**Background**

Rental firms supply building cleaners who wash facades and windows too high for a pole, on sites where no lift can stand and no hose can be run from the ground. They need a battery multirotor drone that carries its own liquid and washes walls with a high-pressure jet. Hirers change weekly, and units get knocked, stored wet and loaded in a hurry.

**Goals**

- Carry a 25 kg payload, with at least 20 litres of cleaning liquid.
- Deliver 52 bar at the pump.
- Fly for 15 minutes on one battery, drawing no more than 7.5 kW.
- Hold the nozzle at least 150 mm ahead of the area the propellers sweep.
- Let one person make it ready in five minutes without tools.
- Stop spraying and fly home by itself if the radio link is lost or the battery runs low.
- Drain without being tipped, so that no liquid passes from one hirer to the next.

**Constraints**

- Ready to fly but empty, no more than 30 kg.
- Packed, with the spray lance taken off, it must fit a van bay of 900 x 900 mm, 800 mm high. In flight it may span 2.4 m each way.
- The firm's chargers serve 14-cell packs of 51.8 V nominal, and its lances and hoses have M22 x 1.5 couplings.
- It works outdoors in spray and detergent, and must stand a hard landing on one side at twice its full weight.
- Volume is 300 a year. It is a middle-priced professional tool: cost matters, but after reliability and easy repair.
- The maker has machining, sheet-metal and electronics benches and an assembly hall. It buys mouldings, castings, composites, springs, rubber goods and standard parts from outside.

The designer's answer:

**What a full tank asks of the airframe**

I budget 26.2 kg empty with the battery, so take-off is 51.2 kg, or 502 N. Four rotors each carry 126 N in hover. I expect about 26 kg of peak thrust from each, which is 255 N and still to be tested. At 437 mm from the hinge that bends the arm with 111 N m. The hard landing puts twice the weight on one skid, about 500 N on each of its two mounts.

**Four rotors that still fit the bay**

Six rotors could survive the loss of one. Within 2.4 m they could have a radius of about 0.38 m and 2.7 m² of disc. Four 36-inch propellers give 2.6 m², so six save little power and add two arms to fold, lock and repair. I take four. Their tips clear each other by 143 mm from side to side.

Folded in one plane, the front and rear arms would run into each other. I roll the front hinges by 22° and the rear ones by 20° the other way, so the front arms fold back and low and the rear arms forward and high.

**A lock that takes up its own wear**

A lever latch is quicker, but any wear becomes play at the rotor. Instead, two half shells close round the 40 mm arm tube, and a hand nut with an M52 x 5 thread screws over both in seven turns. Its cone wedges the shells onto the tube, with 4.5 mm of travel in reserve.

Fork, knuckle and nut are glass-filled nylon mouldings. At 1,200 of each a year, moulding pays for shapes full of pockets and ribs. It asks for draft and even walls; the fork's socket and the nut's thread are cut afterwards.

The tubes are carbon, 40 x 36 mm. At the frame clamp's outer edge the moment is 255 N x 0.54 m = 138 N m; over a section modulus of 2,160 mm³ that is 64 MPa in the plain tube, and more beside the rivet holes, where the drilled tube's strength has to be proved before release.

**A frame that can be repaired**

A moulded shell would be lighter, but needs large tools for 300 a year, and one crack scraps it. I use two 1.9 mm aluminium plates, cut by laser, with sawn box tubes 57.15 mm high between them. Twenty tapped sleeves locate the tubes and keep the screws from crushing them. Stub clamps and skid saddles are slices of extrusion, so each needs only a saw, drills, taps and a little milling.

The skids are 25.4 x 2 mm tube, bent soft and then aged. In the hard landing, 500 N x 0.2 m from the saddle's edge gives 100 N m, or about 125 MPa.

**Twenty-two litres, half of them sunk into the frame**

A tank wholly above the plates would stand about 130 mm taller and break the 800 mm limit. Mine has a wide shoulder above the frame and a well through it, down to 195 mm above the ground. It is rotationally moulded polyethylene, which suits a large hollow shape at this volume. Four M6 screws hold it, and a G1/2 cap drains its floor. The battery sits behind the well and balances the pump under the nose.

**Fifty-two bar from a small motor**

Light diaphragm pumps do not reach this pressure, and a crankshaft pump is bulky. I choose three 12 mm plungers pushed by a plate slanted 11°. On a circle of 19 mm radius the stroke is 2 x 19 x tan 11° = 7.4 mm, which displaces 2.5 cm³ a turn, or 8 litres a minute at 3,200 rpm before losses.

- Force on a plunger: 5.2 N/mm² x 113 mm² = 588 N.
- Mean torque: 5.2 MPa x 2.5 cm³ / 2π = 2.1 N m. The motor is rated at 2.6 N m and peaks at 5.
- Bearings: a 51106 thrust bearing takes the plungers, and a 6202 carries the shaft and passes their thrust on to the cover.

The head is milled brass, which cuts cleanly into many threaded ports and stands up to water. Housing and cover are machined aluminium. Separate oil and water seals have a drained ring between them, so a worn seal drips outside instead of spoiling the oil.

**Keeping the jet ahead of the propellers**

The lance comes in two stainless sections, so that it packs small. Joined, they put the nozzle about 200 mm ahead of the swept area. The jet leaves at about 100 m/s and pushes back with 0.123 kg/s x 102 m/s = 13 N. The pilot aims by turning the aircraft; a powered joint would add weight at the end of a long lever.

**Rotor torque**

The rotors are bought direct-drive units, rated at 4.5 N m with 10 N m peak. Torque follows thrust, so 12.8 kg of lift needs 12.8 / 26 x 10 = 4.9 N m. A full aircraft therefore hovers slightly above its continuous rating until 4 to 6 kg has been sprayed. It needs units rated above 55 / 4 / 26 x 10 = 5.3 N m, the hover torque at 30 kg empty plus payload; how far above, the thrust test must show.

**Leads, hoses and spray**

Two power leads and one signal lead run inside each arm, in a loose twist that gives length for folding. Soft guides cover the inner end of each tube. Two 25 mm² battery leads pass through 38 mm openings in the cross members to a board in the nose. The rotor feeds have no fuse, since losing one rotor brings a quadcopter down; the pump and each small supply have their own. A formed ASA canopy covers the electronics in the nose, and a bulkhead with a foam seal closes its back. The 12 mm suction hose runs from the tank to the back of the pump.

**Assembly and service**

The frame goes together on its top plate: sleeves and stub clamps, then box tubes, then the bottom plate. Skids, pump, board and tank follow. The arms go on while the nose is open, so their leads can be plugged in; then come deck, canopy and battery. A damaged arm comes off with one hinge pin, once its leads are unplugged under the canopy and deck. The pump's six check valves sit under plugs on the outside of the head.

**Check against the brief**

- **Payload 25 kg:** thrust is about twice the weight by estimate. The motors' continuous rating is missed at full load, as above. To be tested.
- **20 litres:** met, about 22.
- **52 bar:** the torque suffices if the pump is at least 80% efficient. To be tested.
- **15 minutes:** missed at constant full load. 1,554 Wh / 7.5 kW gives 12.4 minutes, and the 8.2 kW of a 30 kg aircraft only 11.4. A real flight lightens quickly and may reach 15; to be tested.
- **7.5 kW:** the estimate for a full hover with the pump running sits on the limit at the budgeted weight and slightly over it at 27.4 kg, and bursts of thrust exceed it for seconds. I put the rotors at 32 A each at the budgeted weight, or 4 x 32 A x 51.8 V = 6.6 kW. At 30 kg empty their share grows to 6.6 kW x (55 / 51.2)^1.5 = 7.3 kW, or 8.2 kW with the 0.9 kW pump. Missed at full load by estimate; to be tested. Question to the buyer: since a bigger battery adds weight, may this and the 15 minutes be judged over a flight that sprays the tank empty?
- **Nozzle 150 mm ahead:** met, about 200 mm.
- **Five minutes, no tools:** arm nuts, battery latches and couplings all work by hand. The time is to be tested.
- **Lost link or low battery:** the pump has its own controller, so it can stop while the rotors run on. The flight controller must then back away from the wall and fly home by the satellite receiver, which a tall facade can shade. How it copes with that, and how much charge to keep for the trip, must be worked out. To be tested.
- **Draining:** the tank empties through its floor without being tipped. That alone would leave liquid in the pump and hose; the hose holds about 24 ml. With the floor cap off, an air valve on the pump's inlet elbow lets the hose run back into the tank, and a hand valve in the gauge's tee, under the head, opens the outlet side at its lowest point but for the gauge itself. The controller then lets the pump run empty for a few seconds, rotors off, since the check valves hold back what stands in the cylinders. Some liquid still stays behind, so pump and hose must be flushed between hirers. Missed in part; how much stays has to be tested.
- **30 kg:** open. As drawn, the pieces add up to about 27.4 kg, 1.2 over my budget, which costs thrust margin. That leaves at most 2.6 kg for the leads, which this sum omits, and for stronger rotor units, parachute, the lance's stay and the board's coating and covers; the whole has still to be weighed, leads included.
- **Van bay:** met as drawn, about 720 x 750 mm and 702 mm high with all arms fully folded. Room for the parachute and the stronger rotor units has still to be checked; 98 mm of height is left.
- **Span 2.4 m:** met, 1.97 x 2.16 m over the propellers, and about 2.36 m long with the whole lance on.
- **Battery voltage and M22 coupling:** met, 14 x 3.7 V = 51.8 V and M22 x 1.5 at the pump's outlet.
- **Hard landing:** 125 MPa in the skid tube at the budgeted weight, and 125 x 55 / 51.2 = 134 MPa at 30 kg empty plus payload. 6063-T6 yields at about 170 MPa or more, so the tube holds by this sum; saddles, screws and plates are not shown. The complete frame is to be tested.
- **Spray and detergent:** open. The canopy has gaps round the front stubs, so the board needs a coating and its terminals need covers, neither in the model yet. Then to be tested.
- **Cost:** not costed; bought units, mouldings and their tools have to be priced first.

The weak spots come from my own choices, and stay open. A full tank lasts only about three minutes of spraying. Losing a rotor means losing the aircraft. It needs a parachute that stops the rotors and fires by itself. The ground must be closed off on every flight: below the lowest opening height, still to be worked out, the parachute cannot help, and above it 50 kg still lands hard. Nothing braces the lance, so a knock will bend it first; it needs a stay to the frame, still to be designed. The nylon hinges need a long test, wet and under load.

**Grounded until it can lose a rotor safely**

The model that follows has neither the stronger rotor units nor the parachute yet. Both hold up its release, and so do the proof of the drilled tubes' strength, the test of the pump's drain and the buyer's answer on power and flight time. Together with the leads, the lance's stay and the board's coating and covers, the two changes may add no more than 2.6 kg, which brings the empty aircraft to its 30 kg limit.

design.py (build123d, millimetres) builds the pieces and their assembly, and ends with product, the parts list, where each made piece names the folder of its shop programs. Its other words: bodies: what moves as one, the first standing still; joins: how the copies of a body hold; joints: a tree, each at 0 in the pose drawn; stops: copies that meet at the end of a range; followers: pushed along until they touch; springs: their two ends; cables: drawn only; order: each copy with the way it comes from, and how far; show: about six seconds of the product at work; beside: lies by the product; carries: the load of its use; yearly: how many are made in a year; spec: the ratings, loads, sizes and flows of such a product; drives: what moves each axis; tools: tool points with their payload; balances: it walks, flies, swims or balances; fills: oil, gas, sand, potting or vacuum in a vessel, not drawn. Part 1 of 4:

FILE: design.py
"""Facade cleaning spray drone, folded. The nose points to -y and the aircraft's left side to +x."""
import functools
import math

from build123d import *


def sin(degrees):
    return math.sin(math.radians(degrees))


def cos(degrees):
    return math.cos(math.radians(degrees))


def tan(degrees):
    return math.tan(math.radians(degrees))


DRAFT, FINE_DRAFT = 1, 0.6
CLEAR = {3: 3.4, 4: 4.5, 5: 5.5, 6: 6.6, 8: 8.4}
CLINCH_D, COUNTERSINK = 4.2, 9.2  # for self-clinching M3 nuts and standoffs, and for ISO 10642 M4
M4_CORE, M4_TAPPED, M4_DRILLED = 3.3, 12, 15
UP = (Align.CENTER, Align.CENTER, Align.MIN)

# Centre frame: two plates with box tubes between them
PLATE = 1.9
BOX_H, BOX_W, BOX_WALL = 57.15, 19.05, 1.6
FRAME_LOW, FRAME_HALF = 413.5, 192
FLOOR_Z = FRAME_LOW + PLATE
FRAME_MID = FLOOR_Z + BOX_H / 2
FRAME_TOP = FLOOR_Z + BOX_H + PLATE
BEAM_X, BEAM_HALF = FRAME_HALF - BOX_W / 2, 186
BEAM_BOLTS = (-171, -52, 88, 168)
CROSS_Y, CROSS_BOLTS, CROSS_HALF = (-118, 109), (-100, 0, 100), FRAME_HALF - BOX_W - 0.3
CABLE_WAYS, CABLE_WAY_D = (-146, 146), 38  # an XT120 plug passes, and so do the battery leads' lugs
SLEEVE_D, SLEEVE_L, SLEEVE_HOLE, SLEEVE_LEAD = 7.938, BOX_H - 0.1, 8.1, 0.6  # tapped pillars that locate the box tubes and keep them from being crushed
NOSE_Y, TAIL_Y = -309, 272
END_Y, END_HALF, NOSE_BOLTS, TAIL_BOLTS = (NOSE_Y + BOX_W / 2, TAIL_Y - BOX_W / 2), 85, (-50, 50), (-75, 75)
NOSE_WINDOW = (-74, -284, 74, -164)
SIDE_WINDOWS = [(x - 21, y0, x + 21, y1) for x in (-146, 146) for y0, y1 in ((-100, -10), (2, 92))]

# Corners, in the order front left, front right, rear left, rear right
CORNERS = ((1, -1), (-1, -1), (1, 1), (-1, 1))
HINGE_X, HINGE_Y, STUB_ANGLE = 236, 296, 48
HINGE_ROLL = (22, 22, -20, -20)  # front arms fold low, rear arms high
TUBE_D, TUBE_WALL = 40, 2
TUBE_SEAT_D = TUBE_D + 0.1
STUB_FROM, STUB_TO = -156, -8  # along the stub, from the pivot
CLAMP_MID, CLAMP_L, CLAMP_W, CLAMP_WALL, CLAMP_POST, CLAMP_RIVET, CLAMP_LEAD = -127, 48, 57, 4, 9, 8, 0.8
CLAMP_BOLTS = [(x, y) for x in (-17, 17) for y in (-24, 24)]

# Skids
SKID_D, SKID_WALL, SKID_BEND = 25.4, 2, 60
SKID_X, SKID_FRONT, SKID_REAR, SKID_KNEE = 295, -340, 372, -52
SADDLE_WALL, SADDLE_H, SADDLE_SLIT, SKID_DROP = 4, 10, 1.5, SKID_D / 2 + 3
PINCH_X, PINCH_DROP, PINCH_HALF, PINCH_EDGE = (-12, 12), 17, 10.5, 5  # the saddle's own lugs and screws

# Arm hinge: X along the locked arm, Y toward the pivot
PIVOT, FOLD, EYE_R = 29, 140, 8
SHELL_R, SOCKET_END, SOCKET_CORNER = 23, -82, 24.3
BLOCK_FROM, BLOCK_TO, BLOCK_HALF, EAR_IN, EAR_RECESS = -20, 9, 27.5, 22, 2.9
THREAD_D, THREAD_PITCH, THREAD_CREST, THREAD_FROM, THREAD_RIBS = 52, 5, 50, 27, 6  # M52 x 5, its outside crests cut back
TROUGH_NOSE, TROUGH_END, TROUGH_TIP_R = 58, 71, 21.8
SOCKET_RIVETS, SOCKET_RIVET_TURNS, KNUCKLE_RIVET, RIVET_HOLE = (-27, -63), (0, 90, 180), 13.5, 4.1
CHEEK, TONGUE_END, SHELL_GAP = 4, 17.5, 0.3
PIN_D, PIN_SHANK, PIN_THREAD, PIN_HEAD_D, PIN_HEAD, PIN_WASHER = 6, 55, 9.5, 10, 4.5, 1.6  # shoulder screw ISO 7379
BUSH_D, BUSH_L, BUSH_FLANGE_D, BUSH_FLANGE = 9, 12, 14, 1
DISC_D, DISC_T, DISC_RISE = 14, 1.5, 0.35  # spring washer DIN 6796, pressed 0.15: 2.5 kN on the bushes, 6.5 N m of friction
NUT_L, NUT_GRIP, NUT_R, NUT_RIB_R, NUT_RIBS, NUT_LOCKED = 70, 46, 29, 32, 16, 22
NUT_CORE_D, NUT_THREAD_L, NUT_TAKE_UP = 46.6, 39.5, 4.5  # thread and cone go this far beyond the locked place
NUT_RING_Z, NUT_RING_CORD, NUT_GROOVE_D, NUT_GROOVE_W = 61, 2, 43.5, 2.5  # an O-ring grips the tube, so that the nut stays where it is put
ARM_FROM, ARM_L = 1, 437
LINER_BORE, LINER_L, LINER_FLANGE, LINER_FLARE, LINER_HOLE = 29, 17, 1.5, 2, 6.2  # keeps the leads off the tube's cut end and the rivet's tail
TUBE_FROM = ARM_FROM + LINER_FLANGE

# Propulsion unit: origin where the motor's axis meets the tube's, X outward
MOUNT_FROM, MOUNT_TO, MOUNT_R, TUBE_SEAT = -68, 44, 23, 18
MOUNT_SCREWS, MOUNT_SCREW_Z, MOUNT_LUG, MOUNT_RELIEFS = (-48, -18, 12), -27, 8, (-33, 22)
MOUNT_PINS, MOUNT_PIN_D, MOUNT_PIN_L = (-13, 6), 3, 4  # spring pins, sunk in the mount's holes, clock it on the tube
ESC_FROM, ESC_TO, ESC_HALF, ESC_LOW, ESC_TOP, ESC_BOSS = -88, 50, 28, 21, 44, 5
ESC_WINDOWS = ((-78, -30), (-22, 14), (22, 42))
ESC_SCREWS, LAMP_SPIGOT, LAMP_SCREW_X = ((-58, 19), (-58, -19)), 8, 40
MOTOR_R, MOTOR_BASE, BELL_LOW, BELL_RIM, BELL_TOP = 52, ESC_TOP, 55, 82, 90
BASE_SCREWS = [(x, y) for x in (-21, 21) for y in (-36, 36)]
STATOR_R, STATOR_LOW, STATOR_H, SLOTS, POLES = 48, 59, 20, 36, 42
MOTOR_SHAFT, MOTOR_BEARING_D, MOTOR_BEARING_W, MOTOR_BEARINGS = 12, 28, 8, (50, 74)
HUB_SCREWS = [(x, y) for x in (-9, 9) for y in (-22, 22)]
HUB_PLATE, HUB_GAP, HUB_CAP, HUB_POST = 8, 12.2, 6, (12, 17)
PROP_R, BLADE_PIVOT, BLADE_ROOT_R, BLADE_ROOT, BLADE_SWING = 457, 32, 13, 9, 110
BLADE_PIN_D, BLADE_SHANK, BLADE_THREAD, BLADE_SEAT, BLADE_BUSH_D = 8, 20, 6, 2.3, 11  # the plain shank bears in both cheeks of the hub
BLADE_Z = BELL_TOP + HUB_PLATE + HUB_GAP / 2
# Blade sections: station, chord, thickness, twist, middle of the chord across and up
BLADE_ROWS = ((20, 25, 8.4, 0, 0, 0), (38, 29, 8.4, 7, -1, 0), (65, 51, 8, 18, -6, -1), (100, 72, 7.5, 22, -10, -3), (145, 78, 7, 20, -10, -4),
              (220, 68, 5.5, 16, -7, -6), (300, 54, 4.2, 13, -4, -9), (375, 40, 3, 11, -2, -14), (410, 32, 2.4, 10, -2, -17), (PROP_R - BLADE_PIVOT, 18, 1.6, 10, -7, -18))
SPIN = (-1, 1, 1, -1)  # seen from above: 1 is anticlockwise

FOLDED = (140, 115, 134, 134)
NUT_AT = (264, 264, 74, 74)
HUB_TURN = (72, 120, 83, 83)
BLADE_WAY = ((158, 153), (201, 198), (171, 167), (183, 178))

# Tank
TANK_WALL, TANK_PAD, TANK_ROUND, TANK_CORNER = 3, 5, 12, 25
TANK_SEAT = FRAME_TOP + TANK_PAD
TANK_HALF, TANK_FRONT, TANK_REAR, TANK_SHOULDER, TANK_TOP, ROOF_HALF = 186, -151, 90, 578, 609, 116
WELL_HALF, WELL_FRONT, WELL_REAR, WELL_LOW, WELL_WAIST, WELL_STEP = 116, -104, 95, 195, 275, 4
GROOVE_HALF, GROOVE_DEPTH, GROOVE_RISE = 33, 16, 12
HANDLE_X, HANDLE_Y, HANDLE_FOOT, HANDLE_GRIP, HANDLE_TOP, HANDLE_BAR, HANDLE_W = 32, -48, 134, 95, 674, 22, 30
NECK_X, NECK_Y, NECK_Z, NECK_TILT, NECK_D, NECK_BORE, NECK_PITCH = -162, -79, 668, 32, 108, 88, 6
NECK_ROOT, NECK_THREAD_Z, NECK_TURNS, NECK_FLANK, NECK_TIP, GASKET_SEAT = 51, -12.4, 1.5, 20, 1.4, 1.6
CAP_PLAY, CAP_GROOVE, CAP_RELIEF = 0.8, 2, 6  # the threads overlap by 2.2, and clear a neck that is 1% large
CAP_D, CAP_H, CAP_WALL, CAP_RIBS, GASKET = 117, 20, 3, 12, 2.4
VENT_D, VENT_STEM, VENT_HOLE, VENT_CIRCLE = 24, 5, 4, 14  # air comes in through four holes under an umbrella
OUTLET_X, OUTLET_Z, OUTLET_D = -75, 222, 22
PAD_X, PAD_Y, PAD_W, PAD_L = 166, -20, 20, 190
TANK_BOLTS, BOSS_D, BOSS_FLANGE_D, BOSS_THREAD = [(x, y) for x in (-142, 142) for y in (-85, 60)], 14, 22, 13
DRAIN_AT, DRAIN_HOLE, DRAIN_FLANGE, DRAIN_L, DRAIN_SEAT, DRAIN_D, DRAIN_PITCH = (-60, 20, WELL_LOW), 16, 3, 12, 1.6, 20.955, 1.814  # G1/2

# Canopy
CANOPY_WALL, CANOPY_ROUND, CANOPY_DRAFT = 2, 8, 2
CANOPY_LOW, CANOPY_CREASE, CANOPY_TOP = 417, 476, 607
CANOPY_NOSE, CANOPY_KNEE, CANOPY_NOSE_HALF, CANOPY_HALF = -344, -202, 104, 195
CANOPY_CROWN, CANOPY_EAVE = (-272, 558), 494
CANOPY_REAR, CANOPY_RAKE, LIP_W, LIP_RISE, LIP_RAMP = -159, 13, 7.5, 1.5, 4
NOTCH_HALF, NOTCH_TOP = 88, 468
ARCH_X, ARCH_Y, ARCH_Z, ARCH_R = 154, -255, 475.5, 20
CANOPY_SCREW_X, CANOPY_SCREW_Z, SIDE_SCREW_Z = 74, 434, 484
ANGLE_W, ANGLE_H, ANGLE_TOE, ANGLE_R = 14, 14.5, 7, 2
BULKHEAD_T, BULKHEAD_R, BULKHEAD_HALF, BULKHEAD_FOOT, BULKHEAD_SCREWS, BULKHEAD_HOLE = 1.21, 2, 190, 17, (-120, 0, 120), 10.5
BULKHEAD_Y = CANOPY_REAR + (CANOPY_EAVE - FRAME_TOP) * tan(CANOPY_RAKE) - BULKHEAD_T / cos(CANOPY_RAKE)
FOAM_T, FOAM_W, FOAM_PRESS = 4, 8, 1.2  # the seal between bulkhead, canopy and top plate

# Camera, antennas and what the canopy hides
CAMERA_Y, CAMERA_Z, CAMERA_W, CAMERA_H, CAMERA_L, CAMERA_LAMP_X, CAMERA_SCREW_X = -342, 446, 94, 38, 28, 32, 14
CAMERA_SCREW_Y, CAMERA_LEAD_D, CAMERA_HOLE_D = CAMERA_Y + CAMERA_L / 2, 10, 13
ANTENNA_X, ANTENNA_Y, ANTENNA_L, SMA_D = 100, -318, 154, 6.35
BOARD_Y, BOARD_W, BOARD_L, BOARD_T, BOARD_CORNER, BOARD_LIFT = -222, 130, 100, 2.4, 4, 10
BOARD_Z = FRAME_LOW + BOARD_LIFT
BOARD_HOLES = [(x, y) for x in (-60, 60) for y in (-45, 45)]
ROTOR_SOCKETS, PUMP_SOCKET, SOCKET_H = ((44, 2), (-44, 2), (44, 30), (-44, 30)), (28, 39), 24
SOCKET_PITCH, PUMP_PITCH, SOCKET_PIN, PUMP_PIN, PIN_PLAY = 12, 7.2, 5.6, 3.5, 0.2  # XT120 and XT60; the chamfered end is minus
SOCKET_SHELL, PUMP_SHELL = (11, 24), (8, 16)
TERMINALS, TERMINAL_W, TERMINAL_H, LUG_T, LUG_D, LUG_L = ((10, 8), (-10, 8)), 16, 12, 3, 10.5, 28  # plus, then minus
TERMINAL_PIN, TERMINAL_PINS = 1.3, [((i - 2.5) * 2.54, (k - 2.5) * 2.54) for i in range(6) for k in range(6)]
DECK_Y, DECK_W, DECK_L, DECK_LIFT = -226, 176, 92, 25
DECK_Z = FRAME_TOP - PLATE + DECK_LIFT
MODULE_Y, MODULE_L, RECEIVER_X = -234, 46, -57
MAST_X, MAST_Y, MAST_H = 62, -208, 76  # the compass stands under the roof, on the side away from the battery's leads
DECK_HOLES = [(x, y) for x in (-81, 81) for y in (-39, 39)]
PUMP_ESC_Y, PUMP_LEAD_HOLE, PUMP_LEAD_D = -150, (-81, -186), 20
SMALL_SOCKETS, SMALL_SOCKET_Y, SMALL_SOCKET_H, SIGNAL_PITCH, SIGNAL_Z = (-38, 0, 38), -42, 12, 8.5, 6.5  # radio, flight controller and camera

# The battery hooks under the top plate in front, and two latches press it forward and down onto its pads
BATTERY_W, BATTERY_L, BATTERY_H, BATTERY_LEAD_HOLE, BATTERY_LEAD_D, BATTERY_PLUG_L = 216, 120, 124, (-152, 141), 35, 12
CUSHION_L, CUSHION_W, CUSHION_T, CUSHION_SEAT, TRIM_L, TRIM_NOSE, TRIM_PRESS = 160, 15, 3, 2, 90, 2, 0.4
BATTERY_FRONT, BATTERY_Z = CROSS_Y[1] + BOX_W / 2 + CUSHION_SEAT, FLOOR_Z + CUSHION_SEAT
BATTERY_Y, BATTERY_BAY = BATTERY_FRONT + BATTERY_L / 2, BATTERY_W / 2 + TRIM_NOSE - TRIM_PRESS
HOOK_HALF, HOOK_REACH, LATCH_X, LATCH_GRIP = 60, 5, (-38, 38), 9
LATCH_R, LATCH_W, LATCH_T, LATCH_LEVER, LATCH_SWING, LATCH_PIVOT = 16, 16, 3.04, 30, 90, 8
LATCH_WASHER, LATCH_WAVE, LATCH_FLANGE, LATCH_STOP = 1.6, 0.7, 1.5, 6
DETENT_R, DETENT_D, DETENT_BALL, DETENT_HOLE = 11.5, 6, 5, 3.8
LATCH_Z, LATCH_REACH, LATCH_STACK = FRAME_TOP + LATCH_WASHER, END_Y[1] - BATTERY_FRONT - BATTERY_L + LATCH_GRIP, LATCH_WASHER + LATCH_T + LATCH_WAVE
DETENT_Z = LATCH_Z - math.sqrt(DETENT_BALL**2 - DETENT_HOLE**2) / 2

# Pump: Z along the shaft from the head's joint face (the aircraft's +x), X rearward, Y up
PUMP_X, PUMP_Y, PUMP_Z = 6, -255, 359
PUMP_HANG = FRAME_LOW - PUMP_Z
BRACKET_Z, BRACKET_T, BRACKET_R, BRACKET_HALF, BRACKET_SCREWS = -70, 7.94, 47, 35, (-22, 22)
MOTOR_FACE = BRACKET_Z - BRACKET_T
PUMP_MOTOR_R, PUMP_MOTOR_L, PUMP_MOTOR_SCREWS = 45, 38, [(x, y) for x in (-21, 21) for y in (-21, 21)]
ROD_AT, ROD_D, ROD_L = (-28, -57), 9.525, 36
STAY_T, STAY_W, STAY_R, STAY_FLANGE, STAY_HOLE = 2.66, 12, 3, 22, 15
STAY_WAY = (ROD_AT, (30, -47), (53, -25), (53, PUMP_HANG))
HOUSING_L, HOUSING_R, HOUSING_BORE, HOUSING_WALL, HOUSING_FLAT, FLANGE_T = 62, 34, 61, 16, 36, 8
FIN_R, FIN_GAP, FIN_PITCH, FINS, FIN_CUTTER = 38.5, 3, 5.5, 3, 32
OIL_PLUG_Z, OIL_LITRES = -22, 0.04  # SAE 30 pump oil, filled up to the plug's hole
FLANGE_BOLTS = [(x, y) for x in (-29, 29) for y in (-33, 33)]
HEAD_BOLTS = [(x, y) for x in (-36, 36) for y in (-23, 23)]
COVER_D, COVER_BOSS_D, SHAFT_D, BEARING_D, BEARING_W, BEARING_Z, SHAFT_SEAL_D = 80, 42, 15, 35, 11, -74, 25  # bearing 6202
WOBBLE, WOBBLE_D, RACE_Z, THRUST_BORE, THRUST_D, THRUST_H, WOBBLE_SPIGOT = 11, 52, -43.5, 30, 47, 11, 5  # bearing 51106
SPIGOT_D = THRUST_BORE + 0.012  # m5
BALANCE_FLOOR, BALANCE_HUB, BALANCE_Y = 2.5, 12, -3.3  # the thick half is milled away behind, which balances plate and bearing
KEY, KEY_Z, KEY_L, KEYWAY_TO = 5, -57, 10, 9.8  # key DIN 6885
PLUNGER_D, PLUNGER_L, PLUNGER_DOME, PLUNGER_CIRCLE, CLIP_D, CLIP_Z, CLIP_T = 12, 56, 14, 19, 10, 4.5, 1.2
PLUNGERS = [(PLUNGER_CIRCLE * cos(a), PLUNGER_CIRCLE * sin(a)) for a in (90, 210, 330)]
GUIDE_D, GUIDE_L, SEAL_D, SEAL_W, SEAL_SEAT, SEAL_LEAD, SPACER_D, SPACER_T = 15, 20, 18, 5, 5.6, 0.5, 22, 4
LANTERN_W, LANTERN_DEPTH, LANTERN_HOLE, WEEP_W, WEEP_DEPTH = 2, 1, 1.5, 3.175, 1.5  # what passes a seal drips out under the pump
GUIDE_BORE, SEAL_DEPTH, SPACER_DEPTH = PLUNGER_D + 0.03, SEAL_SEAT + SPACER_T / 2, SPACER_T / 2 + 0.03
SPRING_D, SPRING_WIRE, SPRING_COILS, SPRING_FREE, RETAINER_T = 19.8, 1.6, 3.5, 32, 1.5
SPRING_SEAT = CLIP_Z + CLIP_T + RETAINER_T
HEAD_H, HEAD_FACE, HEAD_STEP, HEAD_UNDER, HEAD_HALF, HEAD_LOW = 38, 35, 22, 18, 43, -45
CHAMBER_D, CHAMBER_L, RISER_D, FEED_D, PASSAGE_D, PASSAGE_Z = 12.6, 18, 8, 6, 6, 27
INLET_Y, INLET_Z, INLET_D, INLET_SEAT, OUTLET_Y, GALLERY_D, OUTLET_SEAT = 4.75, 10, 8, 16, -35, 6, -23
VALVE_D, VALVE_L, PLUG_D, PLUG_THREAD, PLUG_HEX, PLUG_FLANGE, WASHER_T = 10, 8, 12, 7.5, 12.7, 1.2, 1.5
VALVE_BORE, VALVE_WINDOW = 6, 3  # a wide seat and four windows let the plungers draw from an open tank
UNLOADER_X, UNLOADER_SEAT, GAUGE_X, GAUGE_D, TAP_DEPTH = 33, 20, 30, 10, 7.5
BYPASS_X, BYPASS_D = 28.5, 4.5
TEE_L, TEE_VALVE = 28, 14  # the drain tee between head and gauge
PORT_D, PORT_L, INJECTOR_HEX, INJECTOR_L, M22_L, INJECTOR_PORT, DETERGENT_D = 14, 8, 22.225, 20, 13, 10, 8
INJECTOR_BORE, THROAT_D, THROAT_FROM, THROAT_TO, MIXER_D, MIXER_TO = 5, 2.1, 2, 8, 2.8, 16

# Lances, 7/16 inch tube with 7/16-20 UNF ends; the end that carries both keeps its whole wall, in a socket
LANCE_D, LANCE_WALL, LANCE_PITCH, LANCE_THREAD, LANCE_SOCKET = 11.112, 1.7, 1.27, 8, 16
LANCE_L, TIP_LANCE_L, TIP_L, TIP_ANGLE, TIP_BEND = 513, 322, 40, 26, 32
SOCKET_L, SOCKET_R, COLLAR_L, COLLAR_R, HOSE_D, HOSE_BORE = 35, 11, 34, 18, 17, 12
SOCKET_BORE, SOCKET_DEPTH, QUICK_PLUG_L = 6, 18, 32  # 1/4 inch quick coupling: its water way, and how far a plug goes in to lock
HOSE_TAIL, NOZZLE_BORE = HOSE_BORE + 0.5, 1.3  # passes the pump's 7.4 litres a minute at 52 bar
INLET_REACH, HOSE_BEND = 28, 60  # the inlet elbow leads the suction hose past the back of the pump's stay


def turned(profile):
    """The half section of a round piece, from its (radius, z) corners."""
    with BuildSketch(Plane.XZ) as section:
        Polygon(*profile, align=None)
    return section.sketch


def rod(start, way, d, length, mode=Mode.ADD):
    """A cylinder from a point along a direction, in the piece that is being built."""
    add(Solid.make_cylinder(d / 2, length, Plane(start, z_dir=way)), mode=mode)


def bore(start, way, d, length, point=False):
    """A hole, flat at its end or with the point of a 140 degree drill."""
    rod(start, way, d, length, Mode.SUBTRACT)
    if point:
        add(Solid.make_cone(d / 2, 0, d / 2 * tan(20), Plane(Vector(start) + Vector(way) * length, z_dir=way)), mode=Mode.SUBTRACT)


def tapped_m4(start, way):
    bore(start, way, 4, M4_TAPPED)
    bore(start, way, M4_CORE, M4_DRILLED, True)


def slab(x0, y0, z0, x1, y1, z1, mode=Mode.ADD):
    add(Solid.make_box(x1 - x0, y1 - y0, z1 - z0, Plane((x0, y0, z0))), mode=mode)


def window(x0, y0, x1, y1, radius, mode=Mode.SUBTRACT):
    with Locations(((x0 + x1) / 2, (y0 + y1) / 2)):
        RectangleRounded(x1 - x0, y1 - y0, radius, mode=mode)


def holes(places, d):
    with Locations(*places):
        Circle(d / 2, mode=Mode.SUBTRACT)


def hexagon(across, z0, z1, mode=Mode.ADD):
    with BuildSketch(Plane.XY.offset(z0)) as section:
        RegularPolygon(across / 2, 6, major_radius=False)
    extrude(section.sketch, z1 - z0, mode=mode)


def symmetric(half):
    return [*half, *[(-x, y) for x, y in reversed(half)]]


def bent_tube(corners, radius, d, wall):
    """A tube along straights between the corners, with a bend of one radius at each."""
    corners = [Vector(c) for c in corners]
    edges, last = [], corners[0]
    for before, corner, after in zip(corners, corners[1:], corners[2:]):
        a, b = (corner - before).normalized(), (after - corner).normalized()
        lead = radius * tan(a.get_angle(b) / 2)
        edges += [Edge.make_line(last, corner - a * lead), Edge.make_tangent_arc(corner - a * lead, a, last := corner + b * lead)]
    with BuildSketch(Plane(corners[0], z_dir=corners[1] - corners[0])) as section:
        Circle(d / 2)
        Circle(d / 2 - wall, mode=Mode.SUBTRACT)
    sweep(section.sketch, Wire([*edges, Edge.make_line(last, corners[-1])]))


def on(place, *point):
    return tuple((place * Pos(*point)).position)


def way(place, *direction):
    return tuple((place * Pos(*direction)).position - place.position)


# ---- Places

STUBS = [Pos(sx * HINGE_X, sy * HINGE_Y, FRAME_MID) * Rot(0, 0, math.degrees(math.atan2(sy * sin(STUB_ANGLE), sx * cos(STUB_ANGLE)))) for sx, sy in CORNERS]
ROLLS = [-roll if sx * sy < 0 else 180 + roll for (sx, sy), roll in zip(CORNERS, HINGE_ROLL)]
FORKS = [stub * Rot(roll, 0, 0) for stub, roll in zip(STUBS, ROLLS)]
ARMS = [fork * Pos(0, PIVOT) * Rot(0, 0, angle) * Pos(0, -PIVOT) for fork, angle in zip(FORKS, FOLDED)]
PIVOTS = [fork * Pos(0, PIVOT) * Rot(0 if sx * sy < 0 else 180, 0, 0) for fork, (sx, sy) in zip(FORKS, CORNERS)]
UNITS = [arm * Rot(-roll, 0, 0) * Pos(ARM_L, 0) for arm, roll in zip(ARMS, ROLLS)]
HUBS = [unit * Rot(0, 0, turn) for unit, turn in zip(UNITS, HUB_TURN)]
BLADE_FOLDS = [(a - turn, b - turn - 180) for (a, b), turn in zip(BLADE_WAY, HUB_TURN)]
BLADE_PINS = [[hub * Rot(0, 0, side) * Pos(BLADE_PIVOT, 0, BLADE_Z) for side in (0, 180)] for hub in HUBS]
BLADES = [[pin * Rot(0, 0, fold) for pin, fold in zip(pins, folds)] for pins, folds in zip(BLADE_PINS, BLADE_FOLDS)]
CLAMPS = [stub * Pos(CLAMP_MID, 0) for stub in STUBS]
CLAMP_TURNS = [Rot(0, 0, 90 + 90 * sy) for sx, sy in CORNERS]  # a rear clamp lies end for end, and meets the tube's other row of holes
CORNER_BOLTS = [on(clamp, x, y, 0)[:2] for clamp in CLAMPS for x, y in CLAMP_BOLTS]
TUBE_BOLTS = [*[(sx * BEAM_X, y) for sx in (1, -1) for y in BEAM_BOLTS], *[(x, y) for y in CROSS_Y for x in CROSS_BOLTS], *[(x, y) for xs, y in zip((NOSE_BOLTS, TAIL_BOLTS), END_Y) for x in xs]]
LATCH_BOLTS = [(x, END_Y[1]) for x in LATCH_X]
DETENTS, LATCH_STOPS = [[(x + s * DETENT_R, y) for x, y in LATCH_BOLTS] for s in (1, -1)]
BULKHEAD_BOLTS = [(x, BULKHEAD_Y + BULKHEAD_HOLE) for x in BULKHEAD_SCREWS]
NECK = Pos(NECK_X, NECK_Y, NECK_Z) * Rot(0, -NECK_TILT, 0)
PUMP = Plane((PUMP_X, PUMP_Y, PUMP_Z), x_dir=(0, 1, 0), z_dir=(1, 0, 0)).location
STAY_Z = BRACKET_Z + ROD_L
STAY_BOLT = on(PUMP, STAY_WAY[-1][0], 0, STAY_Z + STAY_HOLE)[:2]
HANGER_BOLTS = [on(PUMP, x, 0, BRACKET_Z - BRACKET_T / 2)[:2] for x in BRACKET_SCREWS]
RACE = Pos(0, 0, RACE_Z) * Rot(WOBBLE, 0, 0)
PLUNGER_TIPS = [RACE_Z + y * tan(WOBBLE) + PLUNGER_DOME * (1 / cos(WOBBLE) - 1) for x, y in PLUNGERS]
SPRING_LENGTHS = [-HOUSING_WALL - tip - SPRING_SEAT for tip in PLUNGER_TIPS]


# ---- Centre frame and skids

def frame_outline(nose):
    inner = on(CLAMPS[2], CLAMP_L / 2, CLAMP_W / 2, 0)[:2]
    outer = (FRAME_HALF, inner[1] - (FRAME_HALF - inner[0]) / tan(STUB_ANGLE))
    return symmetric([*nose, (inner[0], -inner[1]), (outer[0], -outer[1]), outer, inner, (END_HALF + 5, TAIL_Y)])


def frame_openings():
    window(-WELL_HALF - 1.5, WELL_FRONT - 2, WELL_HALF + 1.5, WELL_REAR + 2, 10)
    holes(CORNER_BOLTS + TUBE_BOLTS + LATCH_BOLTS, CLEAR[4])


def make_top_plate():
    with BuildPart() as part:
        with BuildSketch() as plate:
            Polygon(*frame_outline([(END_HALF + 3, NOSE_Y)]), align=None)
            fillet(plate.vertices(), 4)
            frame_openings()
            window(*NOSE_WINDOW, 10)
            window(-BATTERY_BAY, BATTERY_FRONT - 1, BATTERY_BAY, BATTERY_FRONT + BATTERY_L + HOOK_REACH + 2.5, 10)
            window(-HOOK_HALF, BATTERY_FRONT - 6, HOOK_HALF, BATTERY_FRONT + HOOK_REACH, 3, Mode.ADD)
            holes([*[(x, DECK_Y + y) for x, y in DECK_HOLES], *BULKHEAD_BOLTS, *LATCH_STOPS], CLINCH_D)
            holes(TANK_BOLTS, CLEAR[6])
            holes(DETENTS, DETENT_D)
            holes([BATTERY_LEAD_HOLE], BATTERY_LEAD_D)
        extrude(amount=PLATE)
    return part.part


def make_bottom_plate():
    tongue = CAMERA_SCREW_X + 8
    nose = [(tongue, CAMERA_SCREW_Y - 8), (tongue, NOSE_Y), (ANTENNA_X - 12, NOSE_Y), (ANTENNA_X - 8, ANTENNA_Y - 9), (ANTENNA_X + 8, ANTENNA_Y - 9)]
    with BuildPart() as part:
        with BuildSketch() as plate:
            Polygon(*frame_outline(nose), align=None)
            fillet(plate.vertices(), 4)
            frame_openings()
            for corners in [*SIDE_WINDOWS, *[(x - 27, BATTERY_Y - 42, x + 27, BATTERY_Y + 42) for x in (-66, 0, 66)]]:
                window(*corners, 8)
            holes([(x, BOARD_Y + y) for x, y in BOARD_HOLES], CLINCH_D)
            holes([(sx * ANTENNA_X, ANTENNA_Y) for sx in (1, -1)], SMA_D + 0.25)
            holes([(sx * CAMERA_SCREW_X, CAMERA_SCREW_Y) for sx in (1, -1)], CLEAR[3])
            holes(HANGER_BOLTS, CLEAR[4])
            holes([STAY_BOLT], CLEAR[4])
            holes([PUMP_LEAD_HOLE], PUMP_LEAD_D)
        extrude(amount=PLATE)
    return part.part


def box_tube(half, bolts):
    """A length of the frame's box tube along X, with upright holes for the tapped sleeves."""
    with BuildSketch(Plane.YZ) as section:
        Rectangle(BOX_W, BOX_H)
        Rectangle(BOX_W - 2 * BOX_WALL, BOX_H - 2 * BOX_WALL, mode=Mode.SUBTRACT)
    extrude(section.sketch, half, both=True)
    for x in bolts:
        bore((x, 0, BOX_H / 2), (0, 0, -1), SLEEVE_HOLE, BOX_H)


def make_side_beam():
    """Mitred to lie along the stub clamps; -Y is its outer side."""
    with BuildPart() as part:
        box_tube(BEAM_HALF + BOX_W, BEAM_BOLTS)
        for s in (1, -1):
            split(bisect_by=Plane((s * BEAM_HALF, 0, 0), z_dir=(-s * cos(STUB_ANGLE), -sin(STUB_ANGLE), 0)))
    return part.part


def make_cross_member():
    with BuildPart() as part:
        box_tube(CROSS_HALF, CROSS_BOLTS)
        for x in CABLE_WAYS:
            bore((x, -BOX_W / 2, 0), (0, 1, 0), CABLE_WAY_D, BOX_W)
    return part.part


def make_nose_member():
    with BuildPart() as part:
        box_tube(END_HALF, NOSE_BOLTS)
        for s in (1, -1):
            bore((s * CANOPY_SCREW_X, -BOX_W / 2, CANOPY_SCREW_Z - FRAME_MID), (0, 1, 0), CLINCH_D, BOX_WALL)
        bore((0, -BOX_W / 2, CAMERA_Z - FRAME_MID), (0, 1, 0), CAMERA_LEAD_D, BOX_W)
    return part.part


def make_tail_member():
    with BuildPart() as part:
        box_tube(END_HALF, TAIL_BOLTS + LATCH_X)
        for x, _ in DETENTS:
            bore((x, 0, BOX_H / 2), (0, 0, -1), CLEAR[6], BOX_WALL)
    return part.part


def make_bolt_sleeve():
    r = SLEEVE_D / 2
    with BuildPart() as part:
        revolve(turned([(0, 0), (r - SLEEVE_LEAD, 0), (r, SLEEVE_LEAD), (r, SLEEVE_L - SLEEVE_LEAD), (r - SLEEVE_LEAD, SLEEVE_L), (0, SLEEVE_L)]), Axis.Z)
        tapped_m4((0, 0, 0), (0, 0, 1))
        tapped_m4((0, 0, SLEEVE_L), (0, 0, -1))
    return part.part


def clamp_section():
    """A collar between two posts that stand as high as the box tubes, with flats for the rivets and stock in its bore."""
    with BuildSketch() as section:
        Circle(TUBE_D / 2 + CLAMP_WALL)
        Rectangle(CLAMP_W, 2 * SHELL_R, mode=Mode.INTERSECT)
        with Locations(*[(s * (CLAMP_W - CLAMP_POST) / 2, 0) for s in (1, -1)]):
            Rectangle(CLAMP_POST, BOX_H)
        fillet(section.vertices().filter_by(lambda v: 10 < abs(v.Y) < 20), 2.5)
        fillet(section.vertices().filter_by(lambda v: abs(v.Y) > BOX_H / 2 - 0.1), 0.5)
        Circle(TUBE_SEAT_D / 2 - 0.4, mode=Mode.SUBTRACT)
    return section.sketch


def make_stub_clamp():
    r, end = TUBE_SEAT_D / 2, CLAMP_L / 2
    with BuildPart() as part:
        extrude(Plane.YZ * clamp_section(), end, both=True)
        revolve(Plane.YZ * turned([(0, -end), (r + CLAMP_LEAD, -end), (r, CLAMP_LEAD - end), (r, end - CLAMP_LEAD), (r + CLAMP_LEAD, end), (0, end)]), Axis.X, mode=Mode.SUBTRACT)
        bore((CLAMP_RIVET, 0, -SHELL_R), (0, 0, 1), RIVET_HOLE, 2 * SHELL_R)
        for x, y in CLAMP_BOLTS:
            for s in (1, -1):
                tapped_m4((x, y, s * BOX_H / 2), (0, 0, -s))
    return part.part


def saddle_section():
    """A collar that hangs from a solid flange, with the lugs that pinch it underneath."""
    low = -SKID_DROP - PINCH_DROP - PINCH_EDGE
    with BuildSketch() as section:
        with Locations((0, -SKID_DROP)):
            Circle(SKID_D / 2 + SADDLE_WALL)
        split(bisect_by=Plane.XZ)
        Rectangle(CLAMP_W, SADDLE_H, align=(Align.CENTER, Align.MAX))
        Rectangle(2 * PINCH_HALF, -low, align=(Align.CENTER, Align.MAX))
        fillet(section.vertices().filter_by(lambda v: v.Y < -1 and abs(v.X) > 1 and abs(v.Y + SKID_DROP) > 1), 1.5)
        with Locations((0, -SKID_DROP)):
            Circle(SKID_D / 2, mode=Mode.SUBTRACT)
    return section.sketch


def make_skid_saddle():
    with BuildPart() as part:
        extrude(Plane.YZ * saddle_section(), CLAMP_L / 2, both=True)
        slab(-CLAMP_L, -SADDLE_SLIT / 2, -3 * SKID_DROP, CLAMP_L, SADDLE_SLIT / 2, -SKID_DROP, Mode.SUBTRACT)
        for x, y in CLAMP_BOLTS:
            bore((x, y, 0), (0, 0, -1), CLEAR[4], SADDLE_H)
        for x in PINCH_X:
            bore((x, 0, -SKID_DROP - PINCH_DROP), (0, 1, 0), CLEAR[4], PINCH_HALF + 1)
            bore((x, 0, -SKID_DROP - PINCH_DROP), (0, -1, 0), 4, PINCH_HALF + 1)
    return part.part


def skid_corners(side):
    """From the front saddle down, along the floor and up to the rear one; side 1 is the left."""
    top = [on(STUBS[2], x, 0, 0)[:2] for x in (STUB_FROM, SKID_KNEE)]
    front, rear = [[(side * x, end * y, FRAME_LOW - SKID_DROP) for x, y in top] for end in (-1, 1)]
    return [*front, *[(side * SKID_X, y, SKID_D / 2) for y in (SKID_FRONT, SKID_REAR)], *reversed(rear)]


def make_left_skid():
    with BuildPart() as part:
        bent_tube(skid_corners(1), SKID_BEND, SKID_D, SKID_WALL)
    return part.part


def make_right_skid():
    return mirror(make_left_skid(), Plane.YZ)


# ---- Arm hinge

def rivet_place(x, turn):
    return Rot(turn, 0, 0) * Pos(x, 0, SHELL_R)


SOCKET_RIVET_PLACES = [rivet_place(x, turn) for x in SOCKET_RIVETS for turn in SOCKET_RIVET_TURNS]
KNUCKLE_RIVET_PLACE = rivet_place(KNUCKLE_RIVET, -90)
# The holes that set each corner's roll. Every tube is drilled for all four corners: one row for the front, one for the rear
CLAMP_RIVET_PLACES = [[rivet_place(CLAMP_MID - sy * CLAMP_RIVET, side - roll) for side in (0, 180)] for (sx, sy), roll in zip(CORNERS, ROLLS)]
MOUNT_PIN_PLACES = [[rivet_place(ARM_L + MOUNT_PINS[sy > 0], side - roll) for side in (90, -90)] for (sx, sy), roll in zip(CORNERS, ROLLS)]


def thread_ribs(side):
    """The half turns of the lock thread that lie on the -Y (-1) or the +Y side (1)."""
    root, crest, flat = SHELL_R - 0.5, THREAD_CREST / 2, 0.75
    foot = flat + (crest - root) * tan(30)
    with BuildPart() as rib:
        sweep(turned([(root, -foot), (crest, -flat), (crest, flat), (root, foot)]), Edge.make_helix(THREAD_PITCH, THREAD_PITCH / 2, SHELL_R), is_frenet=True)
    first = THREAD_FROM + (THREAD_PITCH / 2 if side > 0 else 0)
    return [Plane((first + k * THREAD_PITCH, 0, 0), x_dir=(0, 0, -side), z_dir=(1, 0, 0)) * rib.part for k in range(THREAD_RIBS - (side > 0))]


def drafted(x0, z0, x1, z1, y, depth, grow=False):
    """A block from the plane at y, along Y by depth, that narrows by the draft as it goes (or widens)."""
    shrink = abs(depth) * tan(DRAFT) * (-1 if grow else 1)
    ends = [Wire.make_polygon([(x0 + s, at, z0 + s), (x1 - s, at, z0 + s), (x1 - s, at, z1 - s), (x0 + s, at, z1 - s)]) for at, s in ((y, 0), (y + depth, shrink))]
    return Solid.make_loft(ends, ruled=True)


def along_x(d, x0, x1):
    return Solid.make_cylinder(d / 2, x1 - x0, Plane.YZ.offset(x0))


def fork_pockets():
    """The ribbed side of the block, and the cells behind the fold stop."""
    ring = along_x(2 * SHELL_R, BLOCK_FROM, BLOCK_TO)
    outer = [drafted(BLOCK_FROM + 4, z0, BLOCK_TO - 4, z1, -7, -25, True) - ring for z0, z1 in ((-24, -14.5), (-11.5, -1.5), (1.5, 11.5), (14.5, 24))]
    inner = [drafted(BLOCK_FROM + 3.8, z0, -EYE_R - 3.8, z1, 7, 35, True) - ring for z0, z1 in ((-21.5, -10), (-6.5, 6.5), (10, 21.5))]
    root = [drafted(-EYE_R + 0.6, z0, -3.5, z1, 4, PIVOT - 4, True) - along_x(TUBE_D + 3, BLOCK_FROM, BLOCK_TO) for z0, z1 in ((-21, -10), (10, 21))]
    return outer, inner, root


def ear_recesses(side):
    """The two long recesses in the outer face of the upper (1) or the lower ear (-1)."""
    with BuildSketch(Plane.XY.offset(side * (BLOCK_HALF - EAR_RECESS))) as recesses:
        for x0, x1 in ((BLOCK_FROM + 3, -6.5), (-4.5, BLOCK_TO - 3)):
            window(x0, -5.5, x1, PIVOT - EYE_R - 1, 1.5, Mode.ADD)
    return extrude(recesses.sketch, EAR_RECESS + 1, dir=(0, 0, side), mode=Mode.PRIVATE)


def cheek_plane(side, z, lean):
    """A side face of the hinge, at z where the bush's flange first meets it."""
    return Plane((0, PIVOT - BUSH_FLANGE_D / 2, side * z), z_dir=(0, -sin(lean), side * cos(lean)))


def fork_body():
    """The fork before its bores and pockets."""
    flat = SHELL_R * tan(22.5)
    roof = SHELL_R - flat * tan(DRAFT)
    with BuildPart() as part:
        with BuildSketch(Plane.YZ.offset(SOCKET_END)):
            Polygon((0, -SHELL_R), (flat, -roof), (SHELL_R, -flat), (SHELL_R, flat), (flat, roof), (0, SHELL_R), (-flat, roof), (-SHELL_R, flat), (-SHELL_R, -flat), (-flat, -roof), align=None)
            Circle(SOCKET_CORNER, mode=Mode.INTERSECT)
        extrude(amount=BLOCK_FROM + 2 - SOCKET_END)
        block = drafted(BLOCK_FROM, -BLOCK_HALF, BLOCK_TO, BLOCK_HALF, 0, -SHELL_R - 3)
        add(block.fillet(17, block.edges().filter_by(Axis.X).group_by(Axis.Y)[0]))
        ears = drafted(BLOCK_FROM, -BLOCK_HALF, BLOCK_TO, BLOCK_HALF, 0, PIVOT + EYE_R + 0.5)
        add(ears.fillet(EYE_R, ears.edges().filter_by(Axis.Z).group_by(Axis.Y)[-1].sort_by(Axis.X)[-1:]))
        add(Plane.YZ * trough_blank())
        add(thread_ribs(-1))
    return part.part


def trough_blank(keep=Keep.BOTTOM, start=0):
    """One half of the shell that closes round the arm tube; the nut wedges on its nose."""
    with BuildPart() as part:
        revolve(turned([(0, start), (SHELL_R, start), (SHELL_R, TROUGH_NOSE), (TROUGH_TIP_R, TROUGH_END - 0.6), (0, TROUGH_END)]), Axis.Z)
        split(bisect_by=Plane.YZ, keep=keep)
    return part.part


def fork_gap():
    """The room between the ears; its back wall is the fold stop."""
    lean = tan(DRAFT)
    with BuildPart() as part:
        with BuildSketch():
            with BuildLine():
                Polyline((-EYE_R, PIVOT), (-EYE_R - 12 * lean, PIVOT + 12), (BLOCK_TO + 2, PIVOT + 12), (BLOCK_TO + 2, 0), (0.4, 0), (0, PIVOT - EYE_R))
                RadiusArc((0, PIVOT - EYE_R), (-EYE_R, PIVOT), EYE_R)
            make_face()
        extrude(amount=EAR_IN + 1, both=True)
        for s in (1, -1):
            split(bisect_by=cheek_plane(s, EAR_IN, FINE_DRAFT), keep=Keep.BOTTOM)
    return part.part


def fork_core():
    """The socket as it is moulded, with the shoulder that the stub tube stops on."""
    r, taper = TUBE_D / 2, (STUB_TO - SOCKET_END) * tan(FINE_DRAFT)
    with BuildPart() as part:
        revolve(turned([(0, SOCKET_END), (r + 0.7, SOCKET_END), (r - 0.05, SOCKET_END + 1), (r - 0.05 - taper, STUB_TO), (r - 1.2, STUB_TO), (r - 1.3, 0.4), (0, 0.4)]), Axis.Z)
    return Plane.YZ * part.part


def moulded_fork():
    with BuildPart() as part:
        add(fork_body())
        add([fork_gap(), fork_core(), along_x(TUBE_SEAT_D, 0.4, TROUGH_END + 1)], mode=Mode.SUBTRACT)
        for pockets in (*fork_pockets(), ear_recesses(1), ear_recesses(-1)):
            add(pockets, mode=Mode.SUBTRACT)
        bore((0, PIVOT, -BLOCK_HALF), (0, 0, 1), PIN_D, 2 * BLOCK_HALF)
    return part.part


def make_hinge_fork():
    with BuildPart() as part:
        add(moulded_fork())
        add(along_x(TUBE_SEAT_D, SOCKET_END, STUB_TO), mode=Mode.SUBTRACT)
        for place in SOCKET_RIVET_PLACES:
            bore(on(place, 0, 0, 1), way(place, 0, 0, -1), RIVET_HOLE, 6)
    return part.part


def knuckle_pockets():
    """Cells in the web under the eye, open to the tube."""
    return [drafted(ARM_FROM + 2.4, z0, EYE_R - 2.4, z1, 8, PIVOT - EYE_R - 7) for z0, z1 in ((-17, -7), (7, 17))]


def make_hinge_knuckle():
    half, eye, flank, step = EAR_IN - BUSH_FLANGE, EYE_R - 0.3, 180 - FOLD, BLOCK_TO + 1.5
    lean = (SHELL_R + 1) * tan(DRAFT)
    with BuildPart() as tongue:
        with BuildSketch(Plane.XY.offset(half - CHEEK), Plane.XY.offset(-half - 1)):
            heel = (EYE_R * cos(flank), PIVOT + EYE_R * sin(flank))
            toe = (TONGUE_END - 0.3, heel[1] - (TONGUE_END - 0.3 - heel[0]) / tan(flank))
            Polygon((ARM_FROM + 1, 5), (TONGUE_END, 5), toe, heel, (ARM_FROM + 1, PIVOT + 5), align=None)
        extrude(amount=CHEEK + 1)
        add(drafted(-1, CHEEK - half, TONGUE_END + 1, half - CHEEK, 4, PIVOT + EYE_R, True), mode=Mode.SUBTRACT)
        with BuildSketch():
            with Locations((0, PIVOT)):
                Circle(eye)
            Polygon((ARM_FROM, 5), (eye + 0.4, 5), (eye - 0.05, PIVOT), (ARM_FROM, PIVOT), align=None)
        extrude(amount=half + 1, both=True)
        for s in (1, -1):
            split(bisect_by=cheek_plane(s, half, -FINE_DRAFT), keep=Keep.BOTTOM)
    with BuildPart() as part:
        add([Plane.YZ * trough_blank(Keep.TOP, ARM_FROM), tongue.part])
        for s in (1, -1):
            beside = prism(Plane.XY, [(-EYE_R, -1), (step, -1), (step + lean, SHELL_R), (-EYE_R, SHELL_R)], BLOCK_HALF)
            add(split(beside, cheek_plane(s, half, -FINE_DRAFT), mode=Mode.PRIVATE), mode=Mode.SUBTRACT)
        add(prism(Plane.XY, [(ARM_FROM - 2, 0), (ARM_FROM + lean, 0), (ARM_FROM, PIVOT - eye), (ARM_FROM - 2, PIVOT - eye)], BLOCK_HALF), mode=Mode.SUBTRACT)
        add(thread_ribs(1))
        split(bisect_by=Plane.ZX.offset(SHELL_GAP))
        add([along_x(TUBE_SEAT_D, 0, TROUGH_END), *knuckle_pockets()], mode=Mode.SUBTRACT)
        bore((0, PIVOT, -EAR_IN), (0, 0, 1), BUSH_D, 2 * EAR_IN)
        bore((KNUCKLE_RIVET, 0, 0), (0, 1, 0), RIVET_HOLE, SHELL_R + 1)
    return part.part


def hinge_bush_profile():
    r, inner, flange = BUSH_D / 2 + 0.045, PIN_D / 2, BUSH_FLANGE_D / 2
    return [(inner, -BUSH_L), (r - 0.4, -BUSH_L), (r, -BUSH_L + 1), (r, 0), (flange, 0), (flange, BUSH_FLANGE), (inner, BUSH_FLANGE)]


def make_hinge_bush():
    with BuildPart() as part:
        revolve(turned(hinge_bush_profile()), Axis.Z)
    return part.part


def nut_bore_profile():
    """As it is moulded: the core for the thread, the cone that wedges both half shells onto the tube, and the guide on the tube."""
    nose, tip, core = TROUGH_NOSE - NUT_LOCKED, TROUGH_END - 0.6 - NUT_LOCKED, NUT_CORE_D / 2
    cone = [(SHELL_R - (SHELL_R - TROUGH_TIP_R) * (z - nose) / (tip - nose), z) for z in (NUT_THREAD_L + 2, tip + NUT_TAKE_UP)]
    return [(THREAD_D / 2 + 0.5, 0), (core + (NUT_THREAD_L - 3) * tan(FINE_DRAFT), 3), (core, NUT_THREAD_L), *cone, (TUBE_D / 2 + 0.45, tip + NUT_TAKE_UP + 3), (TUBE_D / 2 + 0.25, NUT_L)]

def moulded_nut():
    lean = tan(DRAFT)
    with BuildPart() as part:
        revolve(turned([(0, 0), (NUT_R, 0), (NUT_R - NUT_THREAD_L * lean, NUT_THREAD_L), (25.6, NUT_GRIP + 2), (23.6, NUT_L - 1), (22.8, NUT_L), (0, NUT_L)]), Axis.Z)
        with BuildPart(mode=Mode.PRIVATE) as ribs:
            with BuildSketch():
                with PolarLocations(NUT_R - 1, NUT_RIBS):
                    Rectangle(12, 4.4)
            extrude(amount=NUT_GRIP + 8, taper=DRAFT / 2)
            revolve(turned([(0, 0), (NUT_RIB_R, 0), (NUT_RIB_R - 36 * lean, 36), (NUT_R, NUT_GRIP), (24, NUT_GRIP + 7), (0, NUT_GRIP + 7)]), Axis.Z, mode=Mode.INTERSECT)
        add(ribs.part)
        revolve(turned([(0, 0), (NUT_RIB_R + 0.4, 0), (NUT_RIB_R + 0.4 - 4 * lean, 4), (0, 4)]), Axis.Z)
        revolve(turned([(0, 0), *nut_bore_profile(), (0, NUT_L)]), Axis.Z, mode=Mode.SUBTRACT)
    return part.part


def make_sleeve_nut():
    with BuildPart() as part:
        add(moulded_nut())
        bore((0, 0, 0), (0, 0, 1), THREAD_D, NUT_THREAD_L)
        bore((0, 0, NUT_RING_Z - NUT_GROOVE_W / 2), (0, 0, 1), NUT_GROOVE_D, NUT_GROOVE_W)
    return part.part


def carbon_tube(x0, x1, rivets, pins=()):
    add(along_x(TUBE_D, x0, x1))
    add(along_x(TUBE_D - 2 * TUBE_WALL, x0, x1), mode=Mode.SUBTRACT)
    for places, d in ((rivets, RIVET_HOLE), (pins, MOUNT_PIN_D)):
        for place in places:
            bore(on(place, 0, 0, 0), way(place, 0, 0, -1), d, 7)


def make_stub_tube():
    with BuildPart() as part:
        carbon_tube(STUB_FROM, STUB_TO, sum(CLAMP_RIVET_PLACES, SOCKET_RIVET_PLACES))
    return part.part


def make_arm_tube():
    with BuildPart() as part:
        carbon_tube(TUBE_FROM, ARM_L + TUBE_SEAT, [KNUCKLE_RIVET_PLACE], sum(MOUNT_PIN_PLACES, []))
    return part.part


def lead_guide_profile():
    """z = 0 is the face that bears on the tube's end."""
    r, inner, flange = TUBE_D / 2 - TUBE_WALL, LINER_BORE / 2, TUBE_D / 2 - 0.2
    outside = [(r - 0.5, LINER_L), (r + 0.15, LINER_L - 1.5), (r + 0.35, 0), (flange, 0), (flange, -LINER_FLANGE)]
    inside = [(inner + LINER_FLARE, -LINER_FLANGE), (inner + 0.3 * LINER_FLARE, 0.7 * LINER_FLARE - LINER_FLANGE), (inner, 1.7 * LINER_FLARE - LINER_FLANGE), (inner + 0.3, LINER_L - 2), (inner + 1.3, LINER_L)]
    return outside, inside


def make_lead_guide():
    with BuildPart() as part:
        revolve(turned(sum(lead_guide_profile(), [])), Axis.Z)
        bore((0, 0, KNUCKLE_RIVET - TUBE_FROM), (1, 0, 0), LINER_HOLE, TUBE_D / 2)
    return part.part


# ---- Propulsion unit and propeller

def make_motor_mount():
    with BuildPart() as part:
        add(along_x(2 * MOUNT_R, MOUNT_FROM, MOUNT_TO))
        with BuildSketch(Plane.YZ.offset(MOUNT_FROM + 4)):
            Polygon(*symmetric([(MOUNT_R - 3, 9), (ESC_HALF - 2, ESC_LOW - 3), (ESC_HALF - 2, ESC_LOW)]), align=None)
        extrude(amount=MOUNT_TO - MOUNT_FROM - 6)
        slab(MOUNT_FROM + 8, -MOUNT_LUG + 3, MOUNT_SCREW_Z - 3, TUBE_SEAT + 8, MOUNT_LUG - 3, -15)
        with BuildSketch(Plane.XZ):
            with Locations(*[(x, MOUNT_SCREW_Z + 4) for x in MOUNT_SCREWS]):
                SlotCenterToCenter(8, 11, rotation=90)
        extrude(amount=MOUNT_LUG, both=True)
        # the pad for a spray nozzle under the motor
        slab(-10, -5, -35, TUBE_SEAT + 8, 5, MOUNT_SCREW_Z - 2)
        with BuildSketch(Plane.XY.offset(-39)):
            window(-18, -17, 30, 17, 5, Mode.ADD)
            holes([(x, y) for x in (-11, 23) for y in (-11.5, 11.5)], 3)
        extrude(amount=4.5)
        add(along_x(TUBE_D, MOUNT_FROM, TUBE_SEAT), mode=Mode.SUBTRACT)
        add(along_x(TUBE_D - 3, TUBE_SEAT, MOUNT_TO), mode=Mode.SUBTRACT)
        slab(MOUNT_FROM, -1, -40, TUBE_SEAT + 2, 1, 0, Mode.SUBTRACT)
        for x in MOUNT_RELIEFS:
            slab(x - 1, -25, -16, x + 1, 25, 9, Mode.SUBTRACT)
        slab(TUBE_SEAT + 2, -12, 0, MOUNT_TO - LAMP_SPIGOT, 12, MOUNT_R, Mode.SUBTRACT)
        for x in MOUNT_SCREWS:
            bore((x, 0, MOUNT_SCREW_Z), (0, 1, 0), CLEAR[4], MOUNT_LUG)
            bore((x, 0, MOUNT_SCREW_Z), (0, -1, 0), 4, MOUNT_LUG)
        for x in MOUNT_PINS:
            bore((x, -MOUNT_R, 0), (0, 1, 0), MOUNT_PIN_D, 2 * MOUNT_R)
        bore((LAMP_SCREW_X, -MOUNT_R, 0), (0, 1, 0), CLEAR[3], 2 * MOUNT_R)
        for x, y in ESC_SCREWS:
            bore((x, y, ESC_LOW), (0, 0, -1), 3, 7)
    return part.part


def make_speed_controller():
    with BuildPart() as part:
        with BuildSketch(Plane.XY.offset(ESC_LOW)):
            window(ESC_FROM, -ESC_HALF, ESC_TO, ESC_HALF, 3, Mode.ADD)
        extrude(amount=ESC_TOP - ESC_LOW)
        add(along_x(2 * MOUNT_R, MOUNT_FROM, MOUNT_TO + 10), mode=Mode.SUBTRACT)
        for x, y in ESC_SCREWS:
            rod((x, y, ESC_TOP), (0, 0, 1), 12, ESC_BOSS)
            bore((x, y, ESC_LOW), (0, 0, 1), CLEAR[3], ESC_TOP + ESC_BOSS - ESC_LOW)
            bore((x, y, ESC_TOP + ESC_BOSS - 3), (0, 0, 1), 7, 3)
        for s in (1, -1):
            for x0, x1 in ESC_WINDOWS:
                slab(x0, s * ESC_HALF - 4, ESC_LOW, x1, s * ESC_HALF + 4, ESC_LOW + 3.5, Mode.SUBTRACT)
            for k in range(6):
                z = ESC_LOW + 5 + 3 * k
                slab(ESC_FROM, s * ESC_HALF - 3, z, ESC_TO - 6, s * ESC_HALF + 3, z + 1.5, Mode.SUBTRACT)
        for k in range(-2, 3):
            slab(ESC_FROM, 5 * k - 1.4, ESC_TOP - 3, -MOTOR_R - 2, 5 * k + 1.4, ESC_TOP, Mode.SUBTRACT)
    return part.part


def make_motor_base():
    with BuildPart() as part:
        rim = MOTOR_R - 0.5
        revolve(turned([(8, MOTOR_BASE), (rim - 6, MOTOR_BASE), (rim, BELL_LOW - 4), (rim, BELL_LOW - 1), (18, BELL_LOW - 1), (18, MOTOR_BEARINGS[1] + MOTOR_BEARING_W), (8, MOTOR_BEARINGS[1] + MOTOR_BEARING_W)]), Axis.Z)
        with BuildSketch(Plane.XY.offset(MOTOR_BASE)):
            with PolarLocations(41.5, 24):
                Trapezoid(9, 15, 83, rotation=90)
        extrude(amount=10, mode=Mode.SUBTRACT)
        for x, y in BASE_SCREWS:
            rod((x, y, MOTOR_BASE - 3), (0, 0, 1), 7, BELL_LOW + 2 - MOTOR_BASE)
        with BuildSketch(Plane.XY.offset(MOTOR_BASE - 3)):
            with Locations(*BASE_SCREWS):
                RegularPolygon(1.5, 6, major_radius=False)
        extrude(amount=2, mode=Mode.SUBTRACT)
        bore((0, 0, MOTOR_BASE), (0, 0, 1), MOTOR_BEARING_D - 3, 40)
        bore((0, 0, MOTOR_BASE), (0, 0, 1), MOTOR_BEARING_D, MOTOR_BEARINGS[0] + MOTOR_BEARING_W - MOTOR_BASE)
        bore((0, 0, MOTOR_BEARINGS[1]), (0, 0, 1), MOTOR_BEARING_D, MOTOR_BEARING_W)
    return part.part


def stator_teeth(radius, count, z, height):
    """A laminated stack: a yoke on spokes, and teeth with shoes."""
    with BuildSketch(Plane.XY.offset(z)) as stack:
        Circle(radius - 12)
        with PolarLocations(radius - 7, count):
            Rectangle(12, 3)
        with PolarLocations(radius - 0.85, count):
            Rectangle(1.4, 2 * math.pi * radius / count - 2)
        with PolarLocations((radius + 4) / 2, 6):
            Circle((radius - 36) / 2, mode=Mode.SUBTRACT)
        Circle(18, mode=Mode.SUBTRACT)
    extrude(stack.sketch, height)


def make_motor_stator():
    with BuildPart() as part:
        stator_teeth(STATOR_R, SLOTS, STATOR_LOW, STATOR_H)
    return part.part


def make_motor_winding():
    with BuildPart() as part:
        with BuildSketch(Plane.YZ.offset(STATOR_R - 11.8)) as coil:
            with Locations((0, STATOR_LOW + STATOR_H / 2)):
                Rectangle(5.8, STATOR_H + 5)
                Rectangle(3, STATOR_H, mode=Mode.SUBTRACT)
        turns = extrude(coil.sketch, 10, mode=Mode.PRIVATE)
        with PolarLocations(0, SLOTS):
            add(turns)
        revolve(turned([(STATOR_R - 13, STATOR_LOW - 3.5), (STATOR_R - 9, STATOR_LOW - 3.5), (STATOR_R - 9, STATOR_LOW - 1), (STATOR_R - 13, STATOR_LOW - 1)]), Axis.Z)
    return part.part


def make_motor_bearing():
    with BuildPart() as part:
        revolve(turned(ring(MOTOR_SHAFT + 0.06, MOTOR_BEARING_D, MOTOR_BEARING_W)), Axis.Z)
    return part.part
